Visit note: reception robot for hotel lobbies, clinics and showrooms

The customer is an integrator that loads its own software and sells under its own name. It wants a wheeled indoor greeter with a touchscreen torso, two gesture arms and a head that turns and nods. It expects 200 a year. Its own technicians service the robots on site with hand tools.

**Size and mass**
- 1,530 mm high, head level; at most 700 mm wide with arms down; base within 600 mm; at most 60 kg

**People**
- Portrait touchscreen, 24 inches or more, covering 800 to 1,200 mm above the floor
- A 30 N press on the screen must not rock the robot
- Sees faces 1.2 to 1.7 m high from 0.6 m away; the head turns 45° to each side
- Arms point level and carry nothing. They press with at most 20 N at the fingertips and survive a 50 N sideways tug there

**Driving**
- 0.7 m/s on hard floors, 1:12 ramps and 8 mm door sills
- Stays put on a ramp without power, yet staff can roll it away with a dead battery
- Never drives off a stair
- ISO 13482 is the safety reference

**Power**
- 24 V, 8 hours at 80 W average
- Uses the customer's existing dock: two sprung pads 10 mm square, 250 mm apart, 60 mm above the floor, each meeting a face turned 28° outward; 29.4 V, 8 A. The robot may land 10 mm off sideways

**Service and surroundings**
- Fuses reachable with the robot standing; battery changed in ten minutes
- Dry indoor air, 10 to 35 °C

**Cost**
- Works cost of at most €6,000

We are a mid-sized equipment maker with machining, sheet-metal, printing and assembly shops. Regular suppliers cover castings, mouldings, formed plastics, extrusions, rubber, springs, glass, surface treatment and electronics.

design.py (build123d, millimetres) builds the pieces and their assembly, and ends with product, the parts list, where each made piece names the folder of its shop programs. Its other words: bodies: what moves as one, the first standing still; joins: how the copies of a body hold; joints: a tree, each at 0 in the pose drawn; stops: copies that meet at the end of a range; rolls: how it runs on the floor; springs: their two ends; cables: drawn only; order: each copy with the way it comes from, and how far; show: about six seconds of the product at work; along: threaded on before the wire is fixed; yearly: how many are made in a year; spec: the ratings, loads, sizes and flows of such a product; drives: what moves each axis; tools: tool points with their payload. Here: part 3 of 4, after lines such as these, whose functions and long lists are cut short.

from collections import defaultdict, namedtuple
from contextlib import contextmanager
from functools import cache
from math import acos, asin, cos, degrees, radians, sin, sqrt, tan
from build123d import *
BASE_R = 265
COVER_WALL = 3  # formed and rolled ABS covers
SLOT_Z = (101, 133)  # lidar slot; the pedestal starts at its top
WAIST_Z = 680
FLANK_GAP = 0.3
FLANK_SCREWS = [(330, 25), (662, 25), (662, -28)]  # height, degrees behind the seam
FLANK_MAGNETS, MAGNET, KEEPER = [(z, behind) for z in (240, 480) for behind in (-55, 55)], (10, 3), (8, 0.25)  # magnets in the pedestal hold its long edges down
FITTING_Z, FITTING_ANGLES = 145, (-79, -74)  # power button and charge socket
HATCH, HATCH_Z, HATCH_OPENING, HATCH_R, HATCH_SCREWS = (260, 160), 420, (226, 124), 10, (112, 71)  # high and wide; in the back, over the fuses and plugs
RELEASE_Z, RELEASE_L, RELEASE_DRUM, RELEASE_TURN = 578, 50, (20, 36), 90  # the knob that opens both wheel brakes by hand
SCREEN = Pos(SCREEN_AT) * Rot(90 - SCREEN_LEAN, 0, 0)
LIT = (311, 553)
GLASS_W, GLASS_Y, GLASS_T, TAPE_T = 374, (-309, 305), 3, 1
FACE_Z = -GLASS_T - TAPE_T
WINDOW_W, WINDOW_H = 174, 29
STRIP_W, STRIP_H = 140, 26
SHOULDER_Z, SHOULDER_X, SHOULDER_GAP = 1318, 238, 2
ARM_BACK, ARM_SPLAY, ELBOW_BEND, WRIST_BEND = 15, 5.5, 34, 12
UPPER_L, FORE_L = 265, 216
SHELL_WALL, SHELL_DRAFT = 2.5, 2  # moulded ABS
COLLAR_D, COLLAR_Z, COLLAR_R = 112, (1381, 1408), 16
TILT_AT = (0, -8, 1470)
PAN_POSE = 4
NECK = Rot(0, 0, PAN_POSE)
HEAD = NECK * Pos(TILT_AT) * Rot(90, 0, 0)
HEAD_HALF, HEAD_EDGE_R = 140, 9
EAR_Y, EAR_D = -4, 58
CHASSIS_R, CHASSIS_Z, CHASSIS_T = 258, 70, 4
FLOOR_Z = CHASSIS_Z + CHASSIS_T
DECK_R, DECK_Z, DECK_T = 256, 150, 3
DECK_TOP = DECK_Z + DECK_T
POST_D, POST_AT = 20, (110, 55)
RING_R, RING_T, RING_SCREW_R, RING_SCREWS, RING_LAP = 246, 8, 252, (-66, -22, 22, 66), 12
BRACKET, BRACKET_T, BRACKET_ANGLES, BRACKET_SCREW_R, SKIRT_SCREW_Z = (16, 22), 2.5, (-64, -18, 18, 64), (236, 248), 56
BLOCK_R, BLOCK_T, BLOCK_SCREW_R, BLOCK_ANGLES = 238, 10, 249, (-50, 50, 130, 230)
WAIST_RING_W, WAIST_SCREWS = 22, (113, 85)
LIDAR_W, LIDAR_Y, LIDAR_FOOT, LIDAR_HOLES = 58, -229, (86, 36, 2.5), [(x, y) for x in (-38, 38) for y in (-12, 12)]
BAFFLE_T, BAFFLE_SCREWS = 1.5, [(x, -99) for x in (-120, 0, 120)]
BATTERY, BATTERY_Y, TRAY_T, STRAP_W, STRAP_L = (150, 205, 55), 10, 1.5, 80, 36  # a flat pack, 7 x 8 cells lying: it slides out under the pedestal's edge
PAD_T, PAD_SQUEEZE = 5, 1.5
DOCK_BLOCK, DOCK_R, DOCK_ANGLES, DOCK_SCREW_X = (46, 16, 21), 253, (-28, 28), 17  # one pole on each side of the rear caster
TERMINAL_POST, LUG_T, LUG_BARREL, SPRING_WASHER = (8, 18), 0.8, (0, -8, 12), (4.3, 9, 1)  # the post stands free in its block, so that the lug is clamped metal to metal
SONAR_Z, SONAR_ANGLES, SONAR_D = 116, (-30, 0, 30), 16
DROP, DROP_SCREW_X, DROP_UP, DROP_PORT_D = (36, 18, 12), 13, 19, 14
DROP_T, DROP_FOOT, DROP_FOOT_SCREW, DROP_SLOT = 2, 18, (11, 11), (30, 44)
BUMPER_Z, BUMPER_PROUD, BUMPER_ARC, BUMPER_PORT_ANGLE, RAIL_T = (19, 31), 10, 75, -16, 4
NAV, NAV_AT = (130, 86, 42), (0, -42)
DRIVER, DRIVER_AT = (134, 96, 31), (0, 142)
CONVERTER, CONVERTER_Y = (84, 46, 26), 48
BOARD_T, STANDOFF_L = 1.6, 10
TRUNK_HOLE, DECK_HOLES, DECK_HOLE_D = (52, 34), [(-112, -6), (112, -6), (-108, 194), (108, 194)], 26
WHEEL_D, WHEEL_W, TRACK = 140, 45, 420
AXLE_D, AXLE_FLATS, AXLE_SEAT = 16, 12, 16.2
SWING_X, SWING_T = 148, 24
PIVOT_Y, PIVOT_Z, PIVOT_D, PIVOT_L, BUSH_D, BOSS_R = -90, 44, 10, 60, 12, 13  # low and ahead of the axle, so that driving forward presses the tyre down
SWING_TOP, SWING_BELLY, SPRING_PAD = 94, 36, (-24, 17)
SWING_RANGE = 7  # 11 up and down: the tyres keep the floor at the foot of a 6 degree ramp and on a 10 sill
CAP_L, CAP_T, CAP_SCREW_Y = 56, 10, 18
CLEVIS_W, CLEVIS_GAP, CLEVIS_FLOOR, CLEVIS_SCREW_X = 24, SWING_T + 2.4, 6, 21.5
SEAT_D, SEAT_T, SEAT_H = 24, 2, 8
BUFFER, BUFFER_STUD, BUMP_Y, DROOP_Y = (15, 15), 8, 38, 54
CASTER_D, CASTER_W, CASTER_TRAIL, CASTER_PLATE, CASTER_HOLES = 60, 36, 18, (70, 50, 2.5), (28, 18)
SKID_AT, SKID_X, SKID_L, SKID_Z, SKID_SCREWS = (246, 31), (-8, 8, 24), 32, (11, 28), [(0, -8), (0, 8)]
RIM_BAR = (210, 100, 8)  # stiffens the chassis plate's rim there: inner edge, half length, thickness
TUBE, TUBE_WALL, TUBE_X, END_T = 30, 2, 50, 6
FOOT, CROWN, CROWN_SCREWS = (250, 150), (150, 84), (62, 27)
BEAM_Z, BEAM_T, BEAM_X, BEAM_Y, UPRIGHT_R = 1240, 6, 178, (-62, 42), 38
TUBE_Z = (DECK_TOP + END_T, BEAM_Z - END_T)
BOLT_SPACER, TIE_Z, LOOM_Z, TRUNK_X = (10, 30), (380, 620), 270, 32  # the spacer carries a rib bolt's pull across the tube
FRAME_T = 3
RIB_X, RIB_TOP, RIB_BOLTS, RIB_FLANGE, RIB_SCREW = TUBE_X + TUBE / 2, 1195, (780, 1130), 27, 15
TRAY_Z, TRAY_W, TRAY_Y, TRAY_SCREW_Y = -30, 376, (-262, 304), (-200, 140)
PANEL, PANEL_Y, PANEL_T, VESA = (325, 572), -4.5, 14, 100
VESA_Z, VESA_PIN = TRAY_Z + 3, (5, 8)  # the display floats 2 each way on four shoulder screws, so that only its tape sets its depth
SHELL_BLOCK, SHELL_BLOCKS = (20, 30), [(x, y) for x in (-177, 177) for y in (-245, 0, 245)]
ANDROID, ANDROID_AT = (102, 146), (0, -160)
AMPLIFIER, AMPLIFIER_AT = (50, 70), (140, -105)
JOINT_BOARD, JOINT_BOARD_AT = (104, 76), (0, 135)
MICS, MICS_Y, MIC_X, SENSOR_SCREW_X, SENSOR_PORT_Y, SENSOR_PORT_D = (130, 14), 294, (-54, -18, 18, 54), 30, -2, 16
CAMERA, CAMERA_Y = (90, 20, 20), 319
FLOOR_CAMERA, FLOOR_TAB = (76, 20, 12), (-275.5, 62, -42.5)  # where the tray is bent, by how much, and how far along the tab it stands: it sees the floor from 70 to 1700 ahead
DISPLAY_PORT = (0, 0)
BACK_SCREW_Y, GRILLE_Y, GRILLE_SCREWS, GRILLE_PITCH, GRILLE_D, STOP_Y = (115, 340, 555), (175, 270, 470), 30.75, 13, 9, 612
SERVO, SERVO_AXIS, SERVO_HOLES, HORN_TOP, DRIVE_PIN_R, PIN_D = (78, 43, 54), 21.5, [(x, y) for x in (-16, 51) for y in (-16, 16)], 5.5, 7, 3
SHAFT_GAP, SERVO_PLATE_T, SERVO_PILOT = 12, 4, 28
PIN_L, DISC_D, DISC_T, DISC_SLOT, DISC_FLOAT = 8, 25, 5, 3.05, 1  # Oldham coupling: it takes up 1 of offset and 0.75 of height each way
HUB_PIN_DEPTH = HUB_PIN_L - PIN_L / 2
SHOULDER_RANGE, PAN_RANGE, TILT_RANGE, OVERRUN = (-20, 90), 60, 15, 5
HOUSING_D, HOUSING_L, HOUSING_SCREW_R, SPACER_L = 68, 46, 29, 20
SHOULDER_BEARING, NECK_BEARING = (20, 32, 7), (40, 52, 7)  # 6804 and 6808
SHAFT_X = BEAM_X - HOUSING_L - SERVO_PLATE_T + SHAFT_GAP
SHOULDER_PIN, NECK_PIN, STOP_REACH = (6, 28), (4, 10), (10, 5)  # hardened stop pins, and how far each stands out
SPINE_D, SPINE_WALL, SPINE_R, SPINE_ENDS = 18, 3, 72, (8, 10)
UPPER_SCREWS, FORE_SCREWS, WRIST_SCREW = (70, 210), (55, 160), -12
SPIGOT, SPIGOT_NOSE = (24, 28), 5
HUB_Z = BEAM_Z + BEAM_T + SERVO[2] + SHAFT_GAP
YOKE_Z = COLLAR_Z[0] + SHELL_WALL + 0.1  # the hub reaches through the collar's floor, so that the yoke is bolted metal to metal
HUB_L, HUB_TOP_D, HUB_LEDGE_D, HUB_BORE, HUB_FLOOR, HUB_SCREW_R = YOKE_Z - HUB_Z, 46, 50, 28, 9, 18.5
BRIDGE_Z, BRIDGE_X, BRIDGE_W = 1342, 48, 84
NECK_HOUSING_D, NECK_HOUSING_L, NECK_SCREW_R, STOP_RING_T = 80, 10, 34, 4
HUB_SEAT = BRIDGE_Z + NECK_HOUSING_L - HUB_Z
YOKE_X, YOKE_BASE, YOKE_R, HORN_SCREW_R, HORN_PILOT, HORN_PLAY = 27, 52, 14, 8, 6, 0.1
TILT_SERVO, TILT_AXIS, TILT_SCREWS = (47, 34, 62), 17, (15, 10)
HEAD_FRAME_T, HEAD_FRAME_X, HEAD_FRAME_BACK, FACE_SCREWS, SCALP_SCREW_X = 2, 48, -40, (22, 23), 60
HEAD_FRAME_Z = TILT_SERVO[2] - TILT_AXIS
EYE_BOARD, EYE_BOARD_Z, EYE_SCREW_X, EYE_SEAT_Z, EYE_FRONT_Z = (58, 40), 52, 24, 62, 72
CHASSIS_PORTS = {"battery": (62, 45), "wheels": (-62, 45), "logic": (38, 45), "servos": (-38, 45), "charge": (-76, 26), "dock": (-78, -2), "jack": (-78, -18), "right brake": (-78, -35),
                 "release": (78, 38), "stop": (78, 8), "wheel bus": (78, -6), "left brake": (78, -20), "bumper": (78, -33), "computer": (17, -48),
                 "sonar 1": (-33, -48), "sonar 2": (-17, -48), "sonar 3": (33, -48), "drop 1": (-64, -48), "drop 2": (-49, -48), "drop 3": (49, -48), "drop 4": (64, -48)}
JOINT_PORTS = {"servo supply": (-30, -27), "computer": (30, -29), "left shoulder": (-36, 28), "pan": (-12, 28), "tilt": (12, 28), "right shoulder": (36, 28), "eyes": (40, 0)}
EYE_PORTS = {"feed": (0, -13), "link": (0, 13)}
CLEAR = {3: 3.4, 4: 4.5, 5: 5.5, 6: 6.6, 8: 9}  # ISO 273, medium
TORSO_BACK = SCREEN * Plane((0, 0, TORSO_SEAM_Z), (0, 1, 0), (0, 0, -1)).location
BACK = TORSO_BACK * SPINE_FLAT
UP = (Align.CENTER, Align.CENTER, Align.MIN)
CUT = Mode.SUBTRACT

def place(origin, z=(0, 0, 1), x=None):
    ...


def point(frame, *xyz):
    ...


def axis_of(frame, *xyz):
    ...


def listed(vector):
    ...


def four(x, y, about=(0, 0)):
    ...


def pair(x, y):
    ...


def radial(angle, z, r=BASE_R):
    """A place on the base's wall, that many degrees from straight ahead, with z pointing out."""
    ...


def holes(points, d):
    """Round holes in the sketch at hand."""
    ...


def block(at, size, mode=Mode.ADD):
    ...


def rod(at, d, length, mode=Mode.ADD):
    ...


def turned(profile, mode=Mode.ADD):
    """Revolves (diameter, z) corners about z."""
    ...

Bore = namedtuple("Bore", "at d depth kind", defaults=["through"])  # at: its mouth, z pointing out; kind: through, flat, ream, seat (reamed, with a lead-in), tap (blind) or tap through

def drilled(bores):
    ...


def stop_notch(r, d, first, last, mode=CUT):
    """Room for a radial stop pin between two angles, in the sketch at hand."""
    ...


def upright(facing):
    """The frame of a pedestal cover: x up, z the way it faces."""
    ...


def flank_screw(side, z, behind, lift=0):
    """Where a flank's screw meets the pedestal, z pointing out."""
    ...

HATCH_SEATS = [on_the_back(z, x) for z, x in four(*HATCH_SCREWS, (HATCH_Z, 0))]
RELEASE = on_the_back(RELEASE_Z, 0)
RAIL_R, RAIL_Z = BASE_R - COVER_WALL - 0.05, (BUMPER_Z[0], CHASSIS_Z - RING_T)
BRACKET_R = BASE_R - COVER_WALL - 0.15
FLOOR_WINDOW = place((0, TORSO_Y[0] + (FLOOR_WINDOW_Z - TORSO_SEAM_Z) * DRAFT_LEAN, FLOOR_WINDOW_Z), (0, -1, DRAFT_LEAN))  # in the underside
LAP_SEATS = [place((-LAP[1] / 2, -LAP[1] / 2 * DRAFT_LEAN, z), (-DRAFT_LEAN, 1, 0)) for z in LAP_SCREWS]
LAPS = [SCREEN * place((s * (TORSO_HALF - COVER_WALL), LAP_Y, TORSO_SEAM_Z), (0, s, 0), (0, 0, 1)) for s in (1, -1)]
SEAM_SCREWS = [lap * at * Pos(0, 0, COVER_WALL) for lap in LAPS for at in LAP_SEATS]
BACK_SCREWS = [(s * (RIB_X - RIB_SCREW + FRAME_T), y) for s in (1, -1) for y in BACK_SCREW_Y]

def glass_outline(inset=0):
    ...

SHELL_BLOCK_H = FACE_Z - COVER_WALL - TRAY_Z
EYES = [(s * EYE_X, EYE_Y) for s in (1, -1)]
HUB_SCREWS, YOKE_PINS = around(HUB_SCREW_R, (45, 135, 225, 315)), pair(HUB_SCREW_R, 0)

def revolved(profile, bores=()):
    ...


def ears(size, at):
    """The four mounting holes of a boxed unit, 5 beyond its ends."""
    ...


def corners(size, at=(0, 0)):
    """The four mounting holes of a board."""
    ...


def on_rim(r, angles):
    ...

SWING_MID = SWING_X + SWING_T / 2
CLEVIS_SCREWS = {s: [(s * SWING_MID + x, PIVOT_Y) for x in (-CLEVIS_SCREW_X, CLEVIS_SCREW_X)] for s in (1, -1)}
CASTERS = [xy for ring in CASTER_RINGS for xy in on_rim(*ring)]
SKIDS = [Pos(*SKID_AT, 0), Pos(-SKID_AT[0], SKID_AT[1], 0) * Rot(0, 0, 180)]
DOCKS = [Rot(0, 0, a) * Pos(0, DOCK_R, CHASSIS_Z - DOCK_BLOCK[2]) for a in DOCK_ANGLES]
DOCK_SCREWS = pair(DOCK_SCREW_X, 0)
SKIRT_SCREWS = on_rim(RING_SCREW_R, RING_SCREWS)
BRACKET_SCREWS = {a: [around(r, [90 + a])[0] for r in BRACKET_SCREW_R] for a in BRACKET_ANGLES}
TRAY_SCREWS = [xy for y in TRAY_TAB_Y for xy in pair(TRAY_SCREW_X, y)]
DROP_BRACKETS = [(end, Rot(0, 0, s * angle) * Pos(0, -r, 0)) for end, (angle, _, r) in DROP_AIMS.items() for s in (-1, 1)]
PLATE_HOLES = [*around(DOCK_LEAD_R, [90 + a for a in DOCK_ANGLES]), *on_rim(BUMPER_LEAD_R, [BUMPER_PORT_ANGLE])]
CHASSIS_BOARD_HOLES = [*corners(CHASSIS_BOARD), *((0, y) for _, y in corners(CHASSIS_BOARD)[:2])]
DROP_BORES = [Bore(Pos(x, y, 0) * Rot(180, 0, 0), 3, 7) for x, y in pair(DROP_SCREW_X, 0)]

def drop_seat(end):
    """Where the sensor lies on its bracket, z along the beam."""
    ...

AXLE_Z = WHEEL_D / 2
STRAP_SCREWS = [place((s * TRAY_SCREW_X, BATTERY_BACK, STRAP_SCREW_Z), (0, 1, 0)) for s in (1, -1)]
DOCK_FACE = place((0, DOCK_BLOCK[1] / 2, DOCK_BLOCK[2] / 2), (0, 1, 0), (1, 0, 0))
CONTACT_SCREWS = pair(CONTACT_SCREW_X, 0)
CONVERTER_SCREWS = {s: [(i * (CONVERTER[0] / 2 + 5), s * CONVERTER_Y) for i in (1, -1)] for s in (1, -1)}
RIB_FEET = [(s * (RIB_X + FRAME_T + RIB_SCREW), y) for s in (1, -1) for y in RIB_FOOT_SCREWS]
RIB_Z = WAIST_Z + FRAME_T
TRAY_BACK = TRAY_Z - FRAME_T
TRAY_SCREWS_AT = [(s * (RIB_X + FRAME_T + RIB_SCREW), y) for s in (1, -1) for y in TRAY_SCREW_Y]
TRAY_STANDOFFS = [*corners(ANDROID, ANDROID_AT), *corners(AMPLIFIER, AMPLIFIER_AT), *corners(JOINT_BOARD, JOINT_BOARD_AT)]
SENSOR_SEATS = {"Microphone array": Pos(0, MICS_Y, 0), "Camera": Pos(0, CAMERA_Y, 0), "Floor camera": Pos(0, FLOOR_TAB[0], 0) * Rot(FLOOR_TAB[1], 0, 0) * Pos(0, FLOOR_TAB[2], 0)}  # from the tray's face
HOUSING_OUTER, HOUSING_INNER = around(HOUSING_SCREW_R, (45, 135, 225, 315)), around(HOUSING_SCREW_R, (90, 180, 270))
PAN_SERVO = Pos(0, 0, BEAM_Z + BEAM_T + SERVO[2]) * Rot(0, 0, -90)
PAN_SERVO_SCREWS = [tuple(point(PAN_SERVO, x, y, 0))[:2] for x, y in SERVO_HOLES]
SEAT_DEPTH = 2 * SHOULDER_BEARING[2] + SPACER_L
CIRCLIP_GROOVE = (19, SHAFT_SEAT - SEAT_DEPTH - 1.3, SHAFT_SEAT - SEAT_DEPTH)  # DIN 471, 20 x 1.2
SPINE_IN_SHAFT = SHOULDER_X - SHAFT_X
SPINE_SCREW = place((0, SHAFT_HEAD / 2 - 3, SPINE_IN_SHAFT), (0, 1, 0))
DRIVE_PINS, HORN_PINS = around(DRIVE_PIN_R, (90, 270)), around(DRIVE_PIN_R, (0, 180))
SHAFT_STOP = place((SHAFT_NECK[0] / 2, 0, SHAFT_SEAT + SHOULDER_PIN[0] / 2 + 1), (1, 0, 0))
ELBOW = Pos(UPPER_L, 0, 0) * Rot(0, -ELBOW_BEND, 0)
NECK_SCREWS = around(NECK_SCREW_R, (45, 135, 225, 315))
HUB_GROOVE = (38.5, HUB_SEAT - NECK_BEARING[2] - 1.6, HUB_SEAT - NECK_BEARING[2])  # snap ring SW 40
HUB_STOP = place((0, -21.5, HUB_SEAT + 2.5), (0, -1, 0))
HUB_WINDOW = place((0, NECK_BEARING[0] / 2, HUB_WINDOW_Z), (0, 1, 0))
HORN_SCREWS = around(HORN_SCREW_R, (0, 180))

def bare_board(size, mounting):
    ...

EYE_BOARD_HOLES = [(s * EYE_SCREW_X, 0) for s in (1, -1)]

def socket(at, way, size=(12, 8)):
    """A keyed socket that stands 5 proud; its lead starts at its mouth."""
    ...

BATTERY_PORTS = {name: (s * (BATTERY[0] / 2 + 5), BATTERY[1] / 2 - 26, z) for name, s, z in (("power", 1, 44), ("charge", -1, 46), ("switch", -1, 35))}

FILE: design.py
@cache
def make_battery():
    """Its plugs and its main fuse are at the rear end, behind the rear skirt."""
    with BuildPart() as p:
        Box(*BATTERY, align=UP)
        fillet(p.edges(), 4)
        for at in BATTERY_PORTS.values():
            socket(at, (1 if at[0] > 0 else -1, 0, 0), (14, 9))
        socket((STRAP_W / 2 + 17, BATTERY[1] / 2 + 5, 40), (0, 1, 0), (22, 10))
    return p.part


NAV_PORTS = {name: (x, y, NAV[2] + 5) for name, (x, y) in {"lidar": (-45, -20), "supply": (-16.5, 33), "serial": (-5.5, 33), "floor camera": (5.5, 33), "network": (16.5, 33)}.items()}
DRIVER_PORTS = {name: (x, y, DRIVER[2] + 5) for name, (x, y) in {"right": (-52, -8), "left": (52, -8), "supply": (-20, -36), "bus": (20, -36)}.items()}
CONVERTER_PORTS = {"in": (-26, 0, CONVERTER[2] + 5), "out": (4, 0, CONVERTER[2] + 5), "out 2": (26, 0, CONVERTER[2] + 5)}


def boxed_unit(size, mounting, ports):
    """A finned case on a base plate with two ears."""
    with BuildPart() as p:
        with BuildSketch():
            RectangleRounded(size[0] + 20, size[1], 3)
            holes(mounting, CLEAR[4])
        extrude(amount=2)
        Box(*size, align=UP)
        for k in range(int(size[2] / 6) - 1):
            for s in (1, -1):
                block((0, s * size[1] / 2, 5 + 6 * k), (size[0], 8, 3), CUT)
        for at in ports.values():
            socket(at, (0, 0, 1), (9, 14))
    return p.part


@cache
def make_nav_computer():
    return boxed_unit(NAV, ears(NAV, (0, 0)), NAV_PORTS)


@cache
def make_wheel_driver():
    return boxed_unit(DRIVER, ears(DRIVER, (0, 0)), DRIVER_PORTS)


@cache
def make_converter():
    return boxed_unit(CONVERTER, [(x, 0) for x, _ in CONVERTER_SCREWS[1]], CONVERTER_PORTS)


LIDAR_PORT = (0, LIDAR_W / 2 + 5, 12)


@cache
def make_lidar():
    body = SLOT_Z[0] - FLOOR_Z
    with BuildPart() as p:
        Box(LIDAR_W, LIDAR_W, body, align=UP)
        fillet(p.edges().filter_by(Axis.Z), 3)
        turned([(0, body), (LIDAR_W - 2, body), (LIDAR_W - 6, body + 28), (LIDAR_W - 10, body + 30), (0, body + 30)])
        with BuildSketch():
            RectangleRounded(*LIDAR_FOOT[:2], 4)
            holes(LIDAR_HOLES, CLEAR[3])
        extrude(amount=LIDAR_FOOT[2])
        socket(LIDAR_PORT, (0, 1, 0))
    return p.part


SONAR_L = 25


@cache
def make_sonar():
    with BuildPart() as p:
        turned([(0, 5 - SONAR_L), (SONAR_D - 2, 5 - SONAR_L), (SONAR_D, 7 - SONAR_L), (SONAR_D, -6), (SONAR_D + 1.2, -COVER_WALL - 0.2), (SONAR_D, -COVER_WALL - 0.2), (SONAR_D, 0), (SONAR_D + 4, 0), (SONAR_D + 3, 1.5), (0, 1.5)])
        socket((0, 0, -SONAR_L), (0, 0, -1), (11, 6))
    return p.part


@cache
def make_drop_sensor():
    with BuildPart() as p:
        with BuildSketch():
            RectangleRounded(*DROP[:2], 3)
        extrude(amount=DROP[2])
        for x, y in pair(6, 0):
            rod((x, y, DROP[2] - 1), 9, 1, CUT)
        socket((0, 0, -5), (0, 0, -1), (9, 6))
        drilled(DROP_BORES)
    return p.part


@cache
def make_bumper():
    low, high = BUMPER_Z
    nose = BASE_R + BUMPER_PROUD - (high - low) / 2
    with BuildPart() as p:
        with BuildSketch(Plane.XZ.rotated((0, 0, -BUMPER_ARC - 90))):
            with BuildLine():
                Polyline((nose, high), (RAIL_R, high), (RAIL_R, low), (nose, low))
                TangentArc((nose, low), (nose, high), tangent=(1, 0))
            make_face()
        revolve(axis=Axis.Z, revolution_arc=2 * BUMPER_ARC)
    return p.part


@cache
def make_release_case():
    d = RELEASE_DRUM[0]
    with BuildPart() as p:
        turned([(0, -RELEASE_L), (d, -RELEASE_L), (d, -14), (22, -14), (22, 0), (29, 0), (29, 4), (8.1, 4), (8.1, -20), (0, -20)])
        with BuildSketch(Plane.XY.offset(-10.1)):
            stop_notch(9, 3, 0, RELEASE_TURN, Mode.ADD)
        extrude(amount=4.2, mode=CUT)
    return p.part


@cache
def make_release_knob():
    with BuildPart() as p:
        turned([(0, -19.5), (8, -19.5), (8, 4.1), (36, 4.1), (36, 8), (32, 10), (0, 10)])
        with BuildSketch(Plane.XY.offset(10)):
            SlotOverall(32, 9, 90)
        extrude(amount=14)
        block((4, 0, -10), (8, 3, 4))
    return p.part


@cache
def make_power_button():
    return revolved([(0, -16), (8, -16), (8, -11), (12, -11), (12, 0), (14, 0), (13, 1.5), (9.5, 1.5), (9.5, 1), (9, 1), (9, 2.5), (0, 3)])


@cache
def make_charge_socket():
    return revolved([(0, -16), (8, -16), (8, -11), (12, -11), (12, 0), (14, 0), (13, 2), (5.8, 2), (5.8, -8), (2, -8), (2, 0), (0, 0)])


@cache
def make_stop_button():
    return revolved([(0, -42), (20, -42), (20, -14), (22, -14), (22, 0), (29, 0), (29, 6), (18, 6), (18, 14), (40, 14), (40, 20), (32, 24), (0, 26)])


@cache
def make_cover_glass():
    """The black printed border of the glass."""
    with BuildPart() as p:
        with BuildSketch():
            add(glass_outline())
            Rectangle(*LIT, mode=CUT)
        extrude(amount=-GLASS_T)
    return p.part


@cache
def make_display():
    """The lit panel, with the clear middle of the glass that is bonded to it"""
    with BuildPart() as p:
        block((0, 0, FACE_Z), (*LIT, -FACE_Z))
    return p.part


VESA_BORES = [Bore(Pos(x, y, VESA_Z) * Rot(180, 0, 0), 4, 8) for x, y in four(VESA / 2, VESA / 2)]  # VESA 100


@cache
def make_display_back():
    with BuildPart() as p:
        block((0, PANEL_Y, FACE_Z - PANEL_T), (*PANEL, PANEL_T))
        block((0, 0, VESA_Z), (VESA + 24, VESA + 24, FACE_Z - PANEL_T - VESA_Z))
        socket((*DISPLAY_PORT, VESA_Z - 5), (0, 0, -1), (26, 8))
        drilled(VESA_BORES)
    return p.part


SENSOR_BORES = [Bore(Pos(s * SENSOR_SCREW_X, 0, 0) * Rot(180, 0, 0), 3, 8) for s in (1, -1)]


MICS_H = SHELL_BLOCK_H - PAD_T + PAD_SQUEEZE


def sensor_bar(size, eyes, d):
    high = size[2]
    with BuildPart() as p:
        with BuildSketch():
            RectangleRounded(*size[:2], 5)
        extrude(amount=high)
        for x in eyes:
            rod((x, 0, high - 1), d, 1, CUT)
        socket((0, SENSOR_PORT_Y, -5), (0, 0, -1), (12, 7))
        drilled(SENSOR_BORES)
    return p.part


@cache
def make_camera():
    return sensor_bar(CAMERA, (-28, -14, 0, 28), 8)  # the colour lens is the middle one


@cache
def make_floor_camera():
    return sensor_bar(FLOOR_CAMERA, (-6, 6), 8)


@cache
def make_microphones():
    return sensor_bar((*MICS, MICS_H), MIC_X, 5)


ANDROID_PORTS = {name: (x, y, BOARD_T + 5) for name, (x, y) in {"supply": (-20, -62), "network": (20, -62), "display": (0, 62), "camera": (-26, 62), "microphones": (-40, 42), "joints": (26, 62),
                                                                "audio": (-40, 10), "fan": (40, 42)}.items()}
AMPLIFIER_PORTS = {"in": (0, -22, BOARD_T + 5), "low": (0, 0, BOARD_T + 5), "high": (0, 20, BOARD_T + 5)}


def module(size, sink, ports):
    with BuildPart() as p:
        add(bare_board(size, corners(size)))
        for x in sink:
            block((x, -5, BOARD_T), (1.5, 2.2 * abs(sink[0]) + 8, 12))
        for at in ports.values():
            socket(at, (0, 0, 1))
    return p.part


@cache
def make_android_computer():
    return module(ANDROID, range(-20, 21, 5), ANDROID_PORTS)


@cache
def make_amplifier():
    return module(AMPLIFIER, (12, 16), AMPLIFIER_PORTS)


SPEAKER_FLANGE, FAN_T = 6, 15
GRILLE_BORES = [Bore(Pos(x, y, 0), CLEAR[4], FAN_T) for x, y in four(GRILLE_SCREWS, GRILLE_SCREWS)]


@cache
def make_speaker():
    with BuildPart() as p:
        with BuildSketch():
            RectangleRounded(74, 74, 7)
        extrude(amount=-SPEAKER_FLANGE)
        turned([(0, -SPEAKER_FLANGE), (70, -SPEAKER_FLANGE), (40, -22), (50, -22), (50, -36), (0, -36)])
        turned([(0, 0), (66, 0), (22, -14), (0, -10)], CUT)
        socket((0, 0, -41), (0, 0, -1))
        drilled(GRILLE_BORES)
    return p.part


@cache
def make_fan():
    with BuildPart() as p:
        with BuildSketch():
            RectangleRounded(70, 70, 4)
            Circle(33, mode=CUT)
            Circle(14)
            with PolarLocations(23, 7):
                Rectangle(22, 5, rotation=25)
        extrude(amount=-FAN_T)
        socket((0, 0, -20), (0, 0, -1))
        drilled(GRILLE_BORES)
    return p.part


SERVO_BORES = [*(Bore(Pos(x, y, 0), 3, 8) for x, y in SERVO_HOLES), *(Bore(Pos(x, y, -SERVO[2]) * Rot(180, 0, 0), 3, 8) for x, y in SERVO_HOLES)]
HORN_PIN_DEPTH, HORN_PIN_PLAY = 4, 0.03
SERVO_PORT = (SERVO[0] - SERVO_AXIS + 5, 0, -38)


@cache
def make_servo_case():
    with BuildPart() as p:
        block((SERVO[0] / 2 - SERVO_AXIS, 0, -SERVO[2]), SERVO)
        fillet(p.edges().filter_by(Axis.Z), 3)
        rod((0, 0, 0), SERVO_PILOT, 1.5)
        rod((0, 0, 0.5), 24.4, 1, CUT)
        rod((0, 0, -12), 10.05, 14, CUT)
        socket(SERVO_PORT, (1, 0, 0))
        drilled(SERVO_BORES)
    return p.part


@cache
def make_servo_horn():
    return revolved([(0, -12), (10, -12), (10, 0.6), (24, 0.6), (24, HORN_TOP), (0, HORN_TOP)], [Bore(Pos(x, y, HORN_TOP), PIN_D + HORN_PIN_PLAY, HORN_PIN_DEPTH, "seat") for x, y in HORN_PINS])


TILT_CASE_BORES = [Bore(Pos(x, y, HEAD_FRAME_Z), 3, 7) for x, y in four(*TILT_SCREWS)]
HORN_FACE = YOKE_X - HORN_PLAY
TILT_HORN_BORES = [Bore(Pos(x, y, HORN_FACE) if s > 0 else Pos(x, y, -HORN_FACE) * Rot(180, 0, 0), 3, 3.3) for s in (1, -1) for x, y in HORN_SCREWS]
TILT_PORT = (0, 6, -TILT_AXIS - 5)


@cache
def make_tilt_case():
    with BuildPart() as p:
        block((0, 0, -TILT_AXIS), TILT_SERVO)
        fillet(p.edges().filter_by(Axis.X), 3)
        rod(place((-YOKE_X, 0, 0), (1, 0, 0)), 8.05, 2 * YOKE_X, CUT)
        socket(TILT_PORT, (0, 0, -1))
        drilled(TILT_CASE_BORES)
    return p.part

@cache
def make_tilt_horn():
    """Horn and idler on their shaft."""
    half = [(0, YOKE_X + 2), (HORN_PILOT, YOKE_X + 2), (HORN_PILOT, HORN_FACE), (22, HORN_FACE), (24, HORN_FACE - 1), (24, TILT_SERVO[0] / 2 + 0.1), (8, TILT_SERVO[0] / 2 + 0.1)]
    return revolved([*half, *((d, -z) for d, z in half[::-1])], TILT_HORN_BORES)


# ======== Where each copy stands, and in which order it goes in
PLACES, BODIES, JOINS, ORDER, SCREWS = defaultdict(list), defaultdict(list), [], [], {}
JOINTS, DRIVES, STOPS, WHEELS, SPRINGS = [], [], [], [], []
benches = [ORDER]
X, Y, Z = Vector(1, 0, 0), Vector(0, 1, 0), Vector(0, 0, 1)
FLIP = Rot(180, 0, 0)
SIDES = {1: "left", -1: "right"}
SCREW_KINDS = {"ISO4762": "Cap screw", "ISO7380": "Button screw", "ISO10642": "Countersunk screw", "TAPPING": "Tapping screw"}


def copy(name, at, body="chassis"):
    PLACES[name].append(at)
    BODIES[body].append(label := f"{name}-{len(PLACES[name])}")
    return label


def step(copies, way=None, travel=40):
    """way: where they come from, or a list of moves from their place outward."""
    move = {} if way is None else {"path": [listed(w) for w in way]} if isinstance(way, list) else {"from": listed(way), "travel": travel}
    benches[-1].append({"put": copies, **move})


def put(name, at, way=None, travel=40, body="chassis", **joined):
    """One copy; glue=, press= or weld= names what it is joined to."""
    step([label := copy(name, at, body)], way, travel)
    JOINS.extend([label, other, kind] for kind, other in joined.items())
    return label


def fit(name, places, travel=12, body="chassis", sense=1, **joined):
    """Copies that go in along their own axes."""
    return [put(name, at, axis_of(at) * sense, travel, body, **joined) for at in places]


def screw(size, places, body="chassis", clear=4):
    kind, numbers = size.split()
    SCREWS[name := f"{SCREW_KINDS[kind]} {numbers}"] = size
    travel, places = float(numbers.split("x")[1]) + clear, list(places)
    if all(axis_of(at).dot(axis_of(places[0])) > 0.9999 for at in places):
        step([copy(name, at, body) for at in places], axis_of(places[0]), travel)
    else:
        fit(name, places, travel, body)


def over(points, z, frame=Pos()):
    return [frame * Pos(x, y, z) for x, y in points]


def under(points, z, frame=Pos()):
    return [at * FLIP for at in over(points, z, frame)]


@contextmanager
def aside(name, way, travel=40):
    """What is built on the bench first and goes in as one."""
    benches.append([])
    yield
    steps = benches.pop()
    benches[-1].append({"group": name, "steps": steps})
    step(["@" + name], way, travel)


def hinge(name, on, moves, at, axis, limits=None, **more):
    JOINTS.append({"name": name, "type": "hinge", "on": on, "moves": moves, "at": listed(at), "axis": listed(axis), **({"range": list(limits)} if limits else {}), **more})


def drive(joint, fixed, moving, rated, peak, speed, brake=False):
    DRIVES.append({"joint": joint, "by": [fixed, moving], "rated": rated, "peak": peak, "speed": speed, "brake": brake})


def bearing(name, at, way, travel, body, shaft):
    rings = [copy(f"{name} inner ring", at, body), copy(f"{name} outer ring", at)]
    step(rings, way, travel)
    JOINS.append([rings[0], shaft, "press"])


def caster(x, y):
    swivel, wheel = (f"caster {len(PLACES['Caster plate']) + 1} {name}" for name in ("swivel", "wheel"))
    axle = Vector(x, y + CASTER_TRAIL, CASTER_D / 2)
    step(parts := [copy("Caster plate", Pos(x, y, 0)), copy("Caster fork", Pos(x, y, 0), swivel), copy("Caster wheel", place(axle, X), wheel)], -Z, 60)
    screw("ISO7380 M5x6", under(four(*CASTER_HOLES, (x, y)), CHASSIS_Z - CASTER_PLATE[2]))
    hinge(swivel, "chassis", swivel, (x, y, CHASSIS_Z), Z)
    hinge(wheel, swivel, wheel, axle, X)
    WHEELS.append([wheel, parts[2]])


def coupling(horn, at, body):
    """Two pins, set in a servo's horn with retaining compound so that no press loads its gears, and the disc on them."""
    fit("Dowel 3x8", over(HORN_PINS, HORN_TOP - HORN_PIN_DEPTH, at), body=body, glue=horn)
    fit("Coupling disc", [at * Pos(0, 0, (HORN_TOP + SHAFT_GAP - DISC_T) / 2)], body=body)


# ---- Running gear
chassis = put("Chassis plate", Pos(0, 0, CHASSIS_Z))
for at in (Pos(0, 0, FLOOR_Z), Pos(0, 0, FLOOR_Z + RIM_BAR[2]) * Rot(0, 180, 0)):
    put("Rim bar", at, Z, weld=chassis)
for at in SKIDS:
    put("Skid", at, -Z)
    screw("ISO4762 M6x25", over(SKID_SCREWS, FLOOR_Z + RIM_BAR[2], at))
AXLES = {s: place((s * (SWING_X + SWING_T), 0, AXLE_Z), X * s, Z) for s in SIDES}
for n, (s, side) in enumerate(SIDES.items(), 1):
    arm, wheel, middle = f"{side} swing arm", f"{side} wheel", s * SWING_MID
    pivot = lambda way, x: place((middle + s * way * x, PIVOT_Y, PIVOT_Z), X * s * way, Y * s * way)
    droop = put("Buffer", Pos(middle, DROOP_Y, FLOOR_Z), Z)
    with aside(f"{side} wheel unit", Z, 100):
        swing = put("Swing arm", place((middle - SWING_T / 2, 0, 0), X, Y), body=arm)
        fit("Pivot bush", [pivot(way, SWING_T / 2) for way in (1, -1)], 14, arm, press=swing)
        step(motor := [copy("Hub stator", AXLES[s], arm), copy("Hub rotor", AXLES[s], wheel), copy("Tyre", AXLES[s], wheel)], X * s)
        put("Axle cap", Pos(middle, 0, AXLE_Z - AXLE_FLATS / 2 - CAP_T), -Z, 20, arm)
        screw("ISO4762 M6x25", under([(middle, k * CAP_SCREW_Y) for k in (1, -1)], AXLE_Z - AXLE_FLATS / 2 - CAP_T), arm)  # to 5 N m
        put("Spring seat", Pos(middle, 0, SWING_TOP), Z, body=arm)
        screw("ISO4762 M5x16", [Pos(middle, 0, SWING_TOP + SEAT_H)], arm)
    put("Pivot block", place((middle, PIVOT_Y - s * CLEVIS_W / 2, PIVOT_Z), Y * s, X * s), -Y)
    screw("ISO4762 M6x16", over(CLEVIS_SCREWS[s], FLOOR_Z))
    fit("Pivot screw", [pivot(1, PIVOT_L / 2)], PIVOT_L + 20)
    fit("Lock nut M8", [pivot(-1, PIVOT_L / 2)], 16)
    spring = put("Wheel spring", Pos(middle, 0, SWING_TOP + SEAT_T), Z)
    SPRINGS.append({"copy": spring, "from": [arm, [middle, 0, SWING_TOP + SEAT_T]], "to": ["chassis", [middle, 0, DECK_Z - SEAT_T]]})
    hinge(f"{side} suspension", "chassis", arm, (middle, PIVOT_Y, PIVOT_Z), X, (-SWING_RANGE, SWING_RANGE), holds_by="load")  # the floor sets it
    hinge(wheel, arm, wheel, (s * TRACK / 2, 0, AXLE_Z), X)
    drive(wheel, motor[0], motor[1], 4, 10, 820, brake=True)
    STOPS += [{"joint": f"{side} suspension", "at": at, "between": [swing, buffer]} for at, buffer in ((-SWING_RANGE, droop), (SWING_RANGE, f"Buffer-{n + len(SIDES)}"))]
    WHEELS.append([wheel, motor[2]])
for at in CASTERS:
    caster(*at)

# ---- What else the chassis plate carries, and the deck
BATTERY_PLACE, NAV_PLACE, LIDAR_PLACE = Pos(0, BATTERY_Y + BATTERY[1] / 2, FLOOR_Z + TRAY_T), Pos(*NAV_AT, FLOOR_Z), Pos(0, LIDAR_Y, FLOOR_Z)
DRIVER_PLACE, CHASSIS_BOARD_PLACE = Pos(*DRIVER_AT, DECK_TOP), place((0, TUBE / 2 + STANDOFF_L, HATCH_Z), Y, Z)
CONVERTER_PLACES = {s: Pos(0, s * CONVERTER_Y, TUBE_Z[0]) for s in (-1, 1)}
LUGS = [at * DOCK_FACE * FLIP * Pos(0, 0, TERMINAL_POST[1]) for at in DOCKS]
DROPS = [Pos(0, 0, DECK_TOP) * at * drop_seat(end) for end, at in DROP_BRACKETS]
for n, (at, lug) in enumerate(zip(DOCKS, LUGS), 1):
    with aside(f"dock pole {n}", -Z):
        put("Dock block", at)
        fit("Dock contact", [at * DOCK_FACE])
        screw("ISO4762 M3x20", under(CONTACT_SCREWS, -DOCK_BLOCK[1], at * DOCK_FACE))
        fit("Terminal post", [lug], TERMINAL_POST[1] + 4)
        fit("Lug", [lug])
        fit("Spring washer", [lug * Pos(0, 0, LUG_T)], 16)
        screw("ISO4762 M4x25", [lug * Pos(0, 0, LUG_T + SPRING_WASHER[2])])  # to 1.2 N m
    screw("ISO4762 M4x25", under(DOCK_SCREWS, 0, at))
fit("Plate grommet", over(PLATE_HOLES, CHASSIS_Z), snap=chassis)
for n, (a, screws) in enumerate(BRACKET_SCREWS.items(), 1):
    with aside(f"skirt bracket {n}", -Z):
        bracket = put("Skirt bracket", Rot(0, 0, a) * Pos(0, 0, CHASSIS_Z))
        fit("Clinch nut M4", [radial(180 + a, SKIRT_SCREW_Z, BRACKET_R - BRACKET_T) * FLIP], press=bracket)
    screw("ISO7380 M4x6", under(screws, CHASSIS_Z - BRACKET_T))
with aside("battery tray", Z):
    tray = put("Battery tray", Pos(0, 0, FLOOR_Z))
    fit("Clinch nut M4", [at * Pos(0, 0, -TRAY_T) * FLIP for at in STRAP_SCREWS], press=tray)
screw("ISO7380 M4x6", over(TRAY_SCREWS, FLOOR_Z + TRAY_T))
put("Navigation computer", NAV_PLACE, Z, 80)
screw("ISO7380 M4x6", over(ears(NAV, NAV_AT), FLOOR_Z + 2))
put("Lidar", LIDAR_PLACE, Z)
screw("ISO7380 M3x6", over(LIDAR_HOLES, LIDAR_FOOT[2], LIDAR_PLACE))
for at in four(*POST_AT):
    put("Post", Pos(*at, FLOOR_Z), Z, 80)
    screw("ISO4762 M8x20", under([at], CHASSIS_Z))
with aside("deck", Z, 70):
    deck = put("Deck", Pos(0, 0, DECK_Z))
    fit("Clinch nut M4", over(on_rim(BLOCK_SCREW_R, BLOCK_ANGLES) + BAFFLE_SCREWS + pair(SWING_MID, BUMP_Y), DECK_TOP) + under(ears(DRIVER, DRIVER_AT), DECK_Z), press=deck)
    fit("Clinch nut M5", over(pair(SWING_MID, 0), DECK_TOP), press=deck)
    fit("Buffer", under(pair(SWING_MID, BUMP_Y), DECK_Z))
    fit("Spring seat", under(pair(SWING_MID, 0), DECK_Z))
    screw("ISO4762 M5x16", under(pair(SWING_MID, 0), DECK_Z - SEAT_H))
    fit("Grommet", over(DECK_HOLES, DECK_Z), snap=deck)
    put("Lidar baffle", Pos(), -Z)
    screw("ISO7380 M4x8", under(BAFFLE_SCREWS, DECK_Z - BAFFLE_T))
    for n, ((end, at), sensor) in enumerate(zip(DROP_BRACKETS, DROPS), 1):
        with aside(f"drop sensor {n}", Z):
            put(f"Drop bracket {end}", Pos(0, 0, DECK_TOP) * at)
            fit("Drop sensor", [sensor])
            screw("ISO7380 M3x6", [sensor * bore.at * Pos(0, 0, DROP_T) for bore in DROP_BORES])
        screw("ISO7380 M3x6", over(pair(*DROP_FOOT_SCREW), DECK_TOP + DROP_T, at))
    put("Wheel driver", DRIVER_PLACE, Z)
    screw("ISO7380 M4x8", over(ears(DRIVER, DRIVER_AT), DECK_TOP + 2))

# ---- Column
with aside("column", Z):
    foot = put("Column foot", Pos(0, 0, DECK_TOP))
    tubes = [put("Column tube", place((s * TUBE_X, 0, TUBE_Z[0]), Z, X * s), Z, weld=foot) for s in SIDES]
    crown = put("Column crown", Pos(0, 0, TUBE_Z[1]), Z, weld=tubes[0])
    JOINS.append([crown, tubes[1], "weld"])
    for s, at in CONVERTER_PLACES.items():
        put("Converter", at, Y * s, 60)
        screw("ISO7380 M4x6", over(CONVERTER_SCREWS[s], TUBE_Z[0] + 2))
screw("ISO4762 M8x25", over(four(*POST_AT), TUBE_Z[0]))
put("Trunk grommet", Pos(0, 0, DECK_Z), Z, snap=deck)
for s, tube in zip(SIDES, tubes):
    for z, way in (*((z, s) for z in TIE_Z), (LOOM_Z, -s)):
        ORDER.append({"put": [tie := copy("Cable tie", place((s * TUBE_X, 0, z), Z, X * way))], "in_place": "tied"})
        JOINS.append([tie, tube, "tie"])
fit("Board post", over(CHASSIS_BOARD_HOLES, -STANDOFF_L, CHASSIS_BOARD_PLACE))
put("Chassis board", CHASSIS_BOARD_PLACE, Y)
screw("ISO7380 M3x6", over(CHASSIS_BOARD_HOLES, BOARD_T, CHASSIS_BOARD_PLACE))

# ---- Pedestal, battery, skirts and flanks; the chassis stands on a trestle for the screws that go in from below
FITTINGS = dict(zip(("Power button", "Charge socket"), (radial(a, FITTING_Z) for a in FITTING_ANGLES)))
SONARS = [radial(180 - a, SONAR_Z) for a in SONAR_ANGLES]
for name, front, half in (("Pedestal front", True, Rot()), ("Pedestal back", False, Rot(0, 0, 180))):
    out, rim = axis_of(half, 0, -1, 0), [half * Rot(0, 0, a - 90) * Pos(BLOCK_SCREW_R, 0, DECK_Z - BLOCK_T) for a in BLOCK_ANGLES[:2]]
    with aside(name.lower(), out, 300):
        shell = put(name, upright(out))
        for at in rim:
            put("Rim block", at, axis_of(at, -1, 0, 0), 30, glue=shell)
        ring = put("Waist ring", half * Pos(0, 0, WAIST_Z - RING_T), -out, 140, glue=shell)
        fit("Insert M4", over(four(*WAIST_SCREWS)[::2], WAIST_Z, half), press=ring)
        fit("Insert M3", [flank_screw(s, z, behind, FLANK_GAP) for s in SIDES for z, behind in FLANK_SCREWS if (behind < 0) == front], press=shell)
        fit("Magnet", [flank_screw(s, z, behind, -MAGNET[1]) for s in SIDES for z, behind in FLANK_MAGNETS if (behind < 0) == front], glue=shell)
        for fitting, at in FITTINGS.items() if front else ():
            fit(fitting, [at], 24)
            fit("Panel nut M12", [at * Pos(0, 0, -COVER_WALL - 0.1) * FLIP], 20)
        if not front:
            fit("Insert M3", [at * Pos(0, 0, FLANK_GAP) for at in HATCH_SEATS], press=shell)
            step(release := [copy("Release case", RELEASE), copy("Release knob", RELEASE, "release knob")], axis_of(RELEASE), RELEASE_L + 10)
            fit("Panel nut M22", [RELEASE * Pos(0, 0, -COVER_WALL - 0.5) * FLIP], RELEASE_L)
    screw("ISO7380 M4x16", [at * FLIP for at in rim], clear=76)
hinge("brake release", "chassis", "release knob", RELEASE.position, axis_of(RELEASE), (0, RELEASE_TURN), holds_by=release)
STOPS += [{"joint": "brake release", "at": at, "between": release} for at in (0, RELEASE_TURN)]
put("Hatch", upright(Y), Y)
screw("ISO7380 M3x6", [at * Pos(0, 0, FLANK_GAP + COVER_WALL) for at in HATCH_SEATS])
with aside("front skirt", -Y, 300):
    skirt = put("Front skirt", Pos())
    ring = put("Skirt ring", Pos(0, 0, CHASSIS_Z - RING_T), -Z, 50, glue=skirt)
    rail = put("Bumper rail", Pos(), -Z, glue=skirt)
    JOINS.append([rail, ring, "glue"])
    put("Bumper", Pos(), -Y, glue=rail)
    for s, side in SIDES.items():
        put(f"Slot cheek {side}", Pos(0, 0, SLOT_Z[0]), Z, 50, glue=skirt)
screw("ISO4762 M4x12", under(SKIRT_SCREWS, CHASSIS_Z - RING_T))
put("Battery", BATTERY_PLACE, Y, BASE_R)  # changed the same way, with the rear skirt and the strap off: six level screws
with aside("strap", [Y * (STRAP_L + 4), Z * -4, Y * 60]):
    strap = put("Battery strap", Pos(0, 0, FLOOR_Z))
    put("Battery pad", BATTERY_PLACE * Pos(0, BATTERY[1] / 2 - STRAP_L / 2, BATTERY[2]), -Z, 20, glue=strap)
screw("ISO7380 M4x8", [at * Pos(0, 0, TRAY_T) for at in STRAP_SCREWS])
with aside("rear skirt", Y, 300):
    fit("Sonar", SONARS, 30, snap=put("Rear skirt", Rot(0, 0, 180)))
screw("ISO7380 M4x8", [radial(180 + a, SKIRT_SCREW_Z) for a in BRACKET_ANGLES])
for s, side in SIDES.items():
    with aside(f"{side} flank", X * s, 200):
        flank = put(f"Flank {side}", upright(X * s))
        fit("Keeper", [flank_screw(s, z, behind, 0) for z, behind in FLANK_MAGNETS], sense=-1, glue=flank)
    screw("ISO7380 M3x6", [flank_screw(s, z, behind, FLANK_GAP + COVER_WALL) for z, behind in FLANK_SCREWS])

# ---- Torso frame
with aside("waist", Z, BEAM_Z - WAIST_Z + 20):
    waist = put("Waist plate", Pos(0, 0, WAIST_Z))
    fit("Clinch nut M5", under(RIB_FEET, WAIST_Z), press=waist)
screw("ISO7380 M4x10", over(four(*WAIST_SCREWS), RIB_Z))
for s, side in SIDES.items():
    fit("Bolt spacer", spacers := [place((s * (RIB_X - TUBE_WALL), 0, z), X * -s) for z in RIB_BOLTS], BOLT_SPACER[1])
    with aside(f"{side} rib", [Z * 4, X * s * 150]):
        rib = put(f"Torso rib {side}", place((s * RIB_X, 0, 0), X, Y))
        fit("Clinch nut M4", under([(x, y) for x, y in BACK_SCREWS if x * s < 0], -COVER_WALL - FRAME_T, BACK), press=rib)
    screw("ISO4762 M6x45", [place((s * (RIB_X + FRAME_T), 0, z), X * s) for z in RIB_BOLTS])
    fit("Lock nut M6", [at * Pos(0, 0, BOLT_SPACER[1]) for at in spacers], 16)
    screw("ISO4762 M5x10", over([(x, y) for x, y in RIB_FEET if x * s > 0], RIB_Z + FRAME_T))

# ---- Shoulder and neck drives
SHOULDERS = {s: place((s * (BEAM_X - HOUSING_L), 0, SHOULDER_Z), X * s, -Y) for s in SIDES}
SHAFTS = {s: place((s * SHAFT_X, 0, SHOULDER_Z), X * s, -Z.rotate(Axis.X, ARM_BACK)) for s in SIDES}
HUB = NECK * Pos(0, 0, HUB_Z)
with aside("shoulder beam", Z):
    put("Shoulder beam", Pos())
    for s, side in SIDES.items():
        arm, housing, shaft_at, inward_x = f"{side} arm", SHOULDERS[s], SHAFTS[s], X * -s
        with aside(f"{side} shoulder drive", [inward_x * 84, Z * 100]):
            shaft = put("Shoulder shaft", shaft_at, body=arm)
            fit("Dowel 6x28", [shaft_at * SHAFT_STOP * Pos(0, 0, STOP_REACH[0] - SHOULDER_PIN[1])], 30, arm, press=shaft)
            fit("Dowel 3x8", under(DRIVE_PINS, PIN_L / 2, shaft_at), 12, arm, press=shaft)
            bearing("Shoulder bearing", housing * Pos(0, 0, HOUSING_L - SHOULDER_BEARING[2]), inward_x, 50, arm, shaft)
            put("Shaft spacer", between := housing * Pos(0, 0, HOUSING_L - SHOULDER_BEARING[2] - SPACER_L), inward_x, body=arm)
            put("Bearing spacer", between, inward_x)
            bearing("Shoulder bearing", housing * Pos(0, 0, HOUSING_L - SEAT_DEPTH), inward_x, 40, arm, shaft)
            put("Circlip 20", shaft_at * Pos(0, 0, CIRCLIP_GROOVE[2] - 1.2), inward_x, 15, arm, snap=shaft)
            put("Shoulder housing", housing, inward_x, 50)
            with aside(f"{side} shoulder servo", inward_x, 20):
                servo = [copy("Servo case", housing * Pos(0, 0, -SERVO_PLATE_T)), copy("Servo horn", shaft_at * Pos(0, 0, -SHAFT_GAP), arm)]
                step(servo)
                coupling(servo[1], shaft_at * Pos(0, 0, -SHAFT_GAP), arm)
                put("Servo plate", housing * Pos(0, 0, -SERVO_PLATE_T), X * s, 15)
                screw("ISO10642 M3x10", over(SERVO_HOLES, 0, housing))
            screw("ISO4762 M4x12", under(HOUSING_INNER, -SERVO_PLATE_T, housing))
        screw("ISO7380 M4x12", over(HOUSING_OUTER, HOUSING_L + BEAM_T, housing))
        hinge(f"{side} shoulder", "chassis", arm, (s * BEAM_X, 0, SHOULDER_Z), -X, SHOULDER_RANGE)
        drive(f"{side} shoulder", *servo, 4.5, 12, 60)
    step(servo := [copy("Servo case", PAN_SERVO), copy("Servo horn", NECK * PAN_SERVO, "neck")], Z, 100)
    screw("ISO4762 M3x12", under(PAN_SERVO_SCREWS, BEAM_Z))
    coupling(servo[1], NECK * PAN_SERVO, "neck")
hinge("head pan", "chassis", "neck", (0, 0, BRIDGE_Z), Z, (-PAN_RANGE - PAN_POSE, PAN_RANGE - PAN_POSE))
drive("head pan", *servo, 4.5, 12, 60)
with aside("neck bridge", Z, 100):
    bridge = put("Neck bridge", Pos())
    fit("Clinch nut M4", under(NECK_SCREWS, BRIDGE_Z - FRAME_T), press=bridge)
    with aside("neck hub", Z):
        hub = put("Neck hub", HUB, body="neck")
        fit("Dowel 4x10", [HUB * HUB_STOP * Pos(0, 0, STOP_REACH[1] - NECK_PIN[1])], 16, "neck", press=hub)
        fit("Dowel 3x10", under([xy[::-1] for xy in DRIVE_PINS], HUB_PIN_DEPTH, HUB), 12, "neck", press=hub)
        fit("Dowel 3x8", over(YOKE_PINS, HUB_L + FRAME_T - PIN_L, HUB), 12, "neck", press=hub)
        put("Stop ring", Pos(0, 0, BRIDGE_Z + NECK_HOUSING_L), -Z, 50)
        bearing("Neck bearing", Pos(0, 0, HUB_Z + HUB_SEAT - NECK_BEARING[2]), -Z, 45, "neck", hub)
        put("Retaining ring 40", HUB * Pos(0, 0, HUB_GROOVE[2] - 1.5), -Z, 40, "neck", snap=hub)
        put("Neck housing", Pos(0, 0, BRIDGE_Z), -Z, 45)
        fit("Hub grommet", [HUB * HUB_WINDOW], 10, "neck", press=hub)
    screw("ISO7380 M4x20", over(NECK_SCREWS, BRIDGE_Z + NECK_HOUSING_L + STOP_RING_T))
screw("ISO4762 M6x16", over(four(*CROWN_SCREWS), BEAM_Z + BEAM_T + FRAME_T))

# ---- Torso shells with what they carry
AHEAD = axis_of(SCREEN)
ON_TRAY = {name: SCREEN * Pos(*at, TRAY_Z - STANDOFF_L) * Rot(0, 180, 0) for name, at in (("Android computer", ANDROID_AT), ("Amplifier", AMPLIFIER_AT), ("Joint board", JOINT_BOARD_AT))}
SENSORS = {name: SCREEN * Pos(0, 0, TRAY_Z) * seat for name, seat in SENSOR_SEATS.items()}
GRILLES, STOP_PLACE = over([(0, y) for y in GRILLE_Y], -COVER_WALL, BACK), BACK * Pos(0, STOP_Y, 0)
with aside("torso front", AHEAD, 200):
    shell = put("Torso front", SCREEN)
    put("Floor window", SCREEN * FLOOR_WINDOW * Pos(0, 0, -COVER_WALL) * FLIP, axis_of(SCREEN, 0, 1, 0), glue=shell)
    for at in LAPS:
        strip = put("Seam strip", at, axis_of(at, 0, -1, 0), glue=shell)
        fit("Insert M3", [at * seat * Pos(0, 0, -0.2) for seat in LAP_SEATS], press=strip)
    with aside("tray", -AHEAD, 130):  # it is the jig in which the six blocks are glued to the shell
        tray = put("Torso tray", SCREEN * Pos(0, 0, TRAY_BACK))
        fit("Standoff", under(TRAY_STANDOFFS, TRAY_Z, SCREEN), 14, sense=-1, press=tray)
        fit("Clinch nut M5", over(TRAY_SCREWS_AT, TRAY_Z, SCREEN), press=tray)
        for at in under(SHELL_BLOCKS, FACE_Z - COVER_WALL, SCREEN):
            with aside(f"shell block {len(PLACES['Shell block']) + 1}", AHEAD, 20):
                fit("Insert M4", [at * Pos(0, 0, SHELL_BLOCK_H)], press=put("Shell block", at, glue=shell))
            screw("ISO7380 M4x10", [at * Pos(0, 0, SHELL_BLOCK_H + FRAME_T)])
        for name, at in SENSORS.items():
            fit(name, [at], 20)
            screw("ISO7380 M3x8", [at * bore.at * Pos(0, 0, FRAME_T) for bore in SENSOR_BORES])
        put("Microphone gasket", SENSORS["Microphone array"] * Pos(0, 0, MICS_H), AHEAD, 20, glue="Microphone array-1")
        for (name, at), size in zip(ON_TRAY.items(), (ANDROID, AMPLIFIER, JOINT_BOARD)):
            put(name, at, -AHEAD, 20)
            screw("ISO7380 M3x6", over(corners(size), BOARD_T, at))
    tape = put("Glass tape", SCREEN * Pos(0, 0, FACE_Z), AHEAD, 20, glue=shell)
    step(display := [copy(name, SCREEN) for name in ("Cover glass", "Display", "Display back")], AHEAD, 50)
    JOINS.append([display[0], tape, "glue"])
    fit("Display screw", [SCREEN * bore.at * Pos(0, 0, VESA_PIN[1]) for bore in VESA_BORES], 20)
    for name, y in (("Sensor window", WINDOW_H / 2), ("Strip frame", -STRIP_H / 2), ("Strip panel", -STRIP_H / 2)):
        put(name, SCREEN * Pos(0, GLASS_Y[1] + y, FACE_Z), AHEAD, 20, glue=shell)
    put("Camera pane", SCREEN * Pos(0, CAMERA_Y, FACE_Z), AHEAD, 20, glue="Sensor window-1")
screw("ISO4762 M5x10", under(TRAY_SCREWS_AT, TRAY_BACK - FRAME_T, SCREEN))
with aside("torso back", axis_of(BACK), 320):
    put("Torso back", TORSO_BACK)
    for (name, t, length), at in zip([("Speaker", SPEAKER_FLANGE, 16)] * 2 + [("Fan", FAN_T, 25)], GRILLES):
        put(name, at, -axis_of(BACK), 300)
        screw(f"ISO7380 M4x{length}", [at * bore.at * Pos(0, 0, COVER_WALL) for bore in GRILLE_BORES])
        fit("Lock nut M4", [at * bore.at * Pos(0, 0, -t) * FLIP for bore in GRILLE_BORES], 40)
    fit("Stop button", [STOP_PLACE], 50)
    fit("Panel nut M22", [STOP_PLACE * Pos(0, 0, -COVER_WALL) * FLIP], 50)
screw("ISO7380 M4x10", over(BACK_SCREWS, 0, BACK))
screw("ISO7380 M3x6", SEAM_SCREWS)

# ---- Arms
ARMS = {s: Pos(s * SHOULDER_X, 0, SHOULDER_Z) * Rot(ARM_BACK, 0, 0) * place((0, 0, 0), -Y, -Z) * Rot(0, 0, s * ARM_SPLAY) for s in SIDES}
for s, side in SIDES.items():
    arm, upper, fore = f"{side} arm", ARMS[s], ARMS[s] * ELBOW
    put("Arm spine", upper, axis_of(upper, 1, 0, 0), 40, arm)
    screw("ISO4762 M5x25", [SHAFTS[s] * SPINE_SCREW], arm)
    fit("Set screw M5x8", [SHAFTS[s] * Pos(0, 0, SPINE_IN_SHAFT + SPINE_D / 2 + 8.2)], body=arm)
    put(f"Upper arm front {side}", upper, axis_of(upper), 50, arm)
    put("Forearm front", fore, (axis_of(upper) + axis_of(fore)).normalized(), 50, arm)
    put(f"Hand {side}", fore * Pos(FORE_L, 0, 0), axis_of(fore, 1, 0, 0), 50, arm)
    screw("TAPPING 4.2x32", under([(FORE_L + WRIST_SCREW, 0)], -SPIGOT[1] / 2, fore), arm)
    for back, at, stations in ((f"Upper arm back {side}", upper, UPPER_SCREWS), ("Forearm back", fore, FORE_SCREWS)):
        put(back, at * FLIP, -axis_of(at), 50, arm)
        screw("TAPPING 4.2x32", under([(x, 0) for x in stations], -SPINE_D / 2 - 3, at), arm, 35)

# ---- Head
FACING, TILT_HORN = axis_of(HEAD), NECK * place(TILT_AT, X, Y)
EYE_BOARDS = over(EYES, EYE_BOARD_Z, HEAD)
put("Collar", NECK * Pos(0, 0, COLLAR_Z[1]) * FLIP, Z, body="neck")
for s, side in SIDES.items():
    put(f"Yoke cheek {side}", NECK * Pos(0, 0, YOKE_Z), Z, body="neck")
screw("ISO7380 M4x12", over(HUB_SCREWS, YOKE_Z + FRAME_T, NECK), "neck")
step(servo := [copy("Tilt case", HEAD, "head"), copy("Tilt horn", TILT_HORN, "neck")], Z, 50)
screw("ISO7380 M3x6", [TILT_HORN * bore.at * Pos(0, 0, HORN_PLAY + FRAME_T) for bore in TILT_HORN_BORES], "neck")
with aside("head frame", FACING, 100):
    frame = put("Head frame", HEAD, body="head")
    fit("Clinch nut M4", over([(s * SCALP_SCREW_X, 0) for s in SIDES], HEAD_FRAME_BACK + HEAD_FRAME_T, HEAD), body="head", press=frame)
screw("ISO7380 M3x8", over(four(*TILT_SCREWS), HEAD_FRAME_Z + HEAD_FRAME_T, HEAD), "head")
with aside("face", FACING, 100):
    face = put("Face shell", HEAD, body="head")
    for eye, board in zip(over(EYES, EYE_SEAT_Z, HEAD), EYE_BOARDS):
        put("Eye lens", eye, -FACING, 80, "head", glue=put("Eye ring", eye, -FACING, 80, "head", glue=face))
        put("Eye board", board, -FACING, 60, "head")
        screw("TAPPING 2.9x9.5", under(EYE_BOARD_HOLES, 0, board), "head")
screw("TAPPING 3.5x13", under(four(*FACE_SCREWS), HEAD_FRAME_Z, HEAD), "head")
for s in SIDES:
    put("Ear cap", HEAD * place((s * HEAD_HALF, EAR_Y, 0), X * s), -FACING, 40, "head")
put("Head back", HEAD * Rot(0, 180, 0), -FACING, 80, "head")

screw("ISO7380 M4x8", under([(s * SCALP_SCREW_X, 0) for s in SIDES], HEAD_FRAME_BACK - SHELL_WALL, HEAD), "head", 30)
hinge("head tilt", "neck", "head", HEAD.position, axis_of(HEAD, 1, 0, 0), (-TILT_RANGE, TILT_RANGE))
drive("head tilt", *servo[::-1], 1.2, 4, 45)


# ======== Leads
SLACK = "slack"


def lead(d, *route, bend=3.6):
    """A cable along corners, rounded at so many diameters. A name says which body holds the corners after it; slack ones hang free."""
    body, corners = "chassis", []
    for item in route:
        if isinstance(item, str):
            body = item
        else:
            corners.append((body, Vector(item)))
    ways = [(b - a).normalized() for (_, a), (_, b) in zip(corners, corners[1:])]
    through = [(*corners[0], ways[0])]
    for (body, at), a, b in zip(corners[1:], ways, ways[1:]):
        reach = bend * d * tan(radians(a.get_angle(b) / 2))
        if body != SLACK:
            through += [(body, at - a * reach, a), (body, at + b * reach, b)]
    through.append((*corners[-1], ways[-1]))
    return {"d": d, "finish": "black rubber", "through": [[body, listed(at), listed(way)] for body, at, way in through]}


def out_of(frame, mouth, stand, way=(0, 0, 1)):
    """A socket's mouth, and the first corner of its lead."""
    return [at := point(frame, *mouth), at + axis_of(frame, *way) * stand]


def into(*plug):
    return out_of(*plug)[::-1]


def board_port(name, stand, shift=0):
    up, across = CHASSIS_PORTS[name]
    return CHASSIS_BOARD_PLACE, (up, across + shift, BOARD_T), stand


def down_the_column(name, stand, out, x, y, below):
    """From a plug of the chassis board sideways, clear of the fuses, then down a tube's outer face and so far below its tie."""
    mouth, corner = out_of(*board_port(name, stand))
    return [mouth, corner, (out, corner.Y, corner.Z), (out, y, LOOM_Z + 50), (x, y, LOOM_Z + 18), (x, y, LOOM_Z - below)]


def signal(name, below):
    """The thin leads lie in two layers on the right tube; the higher its plug, the wider a lead swings."""
    k, rank = SIGNALS.index(name), sorted(SIGNALS, key=CHASSIS_PORTS.get).index(name)
    return down_the_column(name, 12 + 3.5 * max(rank - 7, 0), -72 - 3.5 * rank, -RIB_X - 1.7 - 3.3 * (k % 2), 3.6 * (k // 2) - 9, below)


def joint_port(name, stand):
    return ON_TRAY["Joint board"], (*JOINT_PORTS[name], BOARD_T), stand


def android_port(name, stand):
    return ON_TRAY["Android computer"], ANDROID_PORTS[name], stand


def converter_port(side, name, stand):
    return CONVERTER_PLACES[side], CONVERTER_PORTS[name], stand


def sensor_port(name, stand):
    return SENSORS[name], (0, SENSOR_PORT_Y, -5), stand, (0, 0, -1)


def eye_port(eye, name, stand):
    return EYE_BOARDS[eye], (*EYE_PORTS[name], 0), stand, (0, 0, -1)


def tail(frame, length, stand):
    return frame, (0, 0, -length), stand, (0, 0, -1)


def grommet(n, dx, dy, z0, z1):
    x, y = DECK_HOLES[n]
    return (x + dx, y + dy, z0), (x + dx, y + dy, z1)


def up_the_column(side, y):
    """Tied to the tubes: power on the left, data on the right."""
    return (side * TRUNK_X, y, TIE_Z[0] - 40), (side * TRUNK_X, y, TIE_Z[1] + 40)
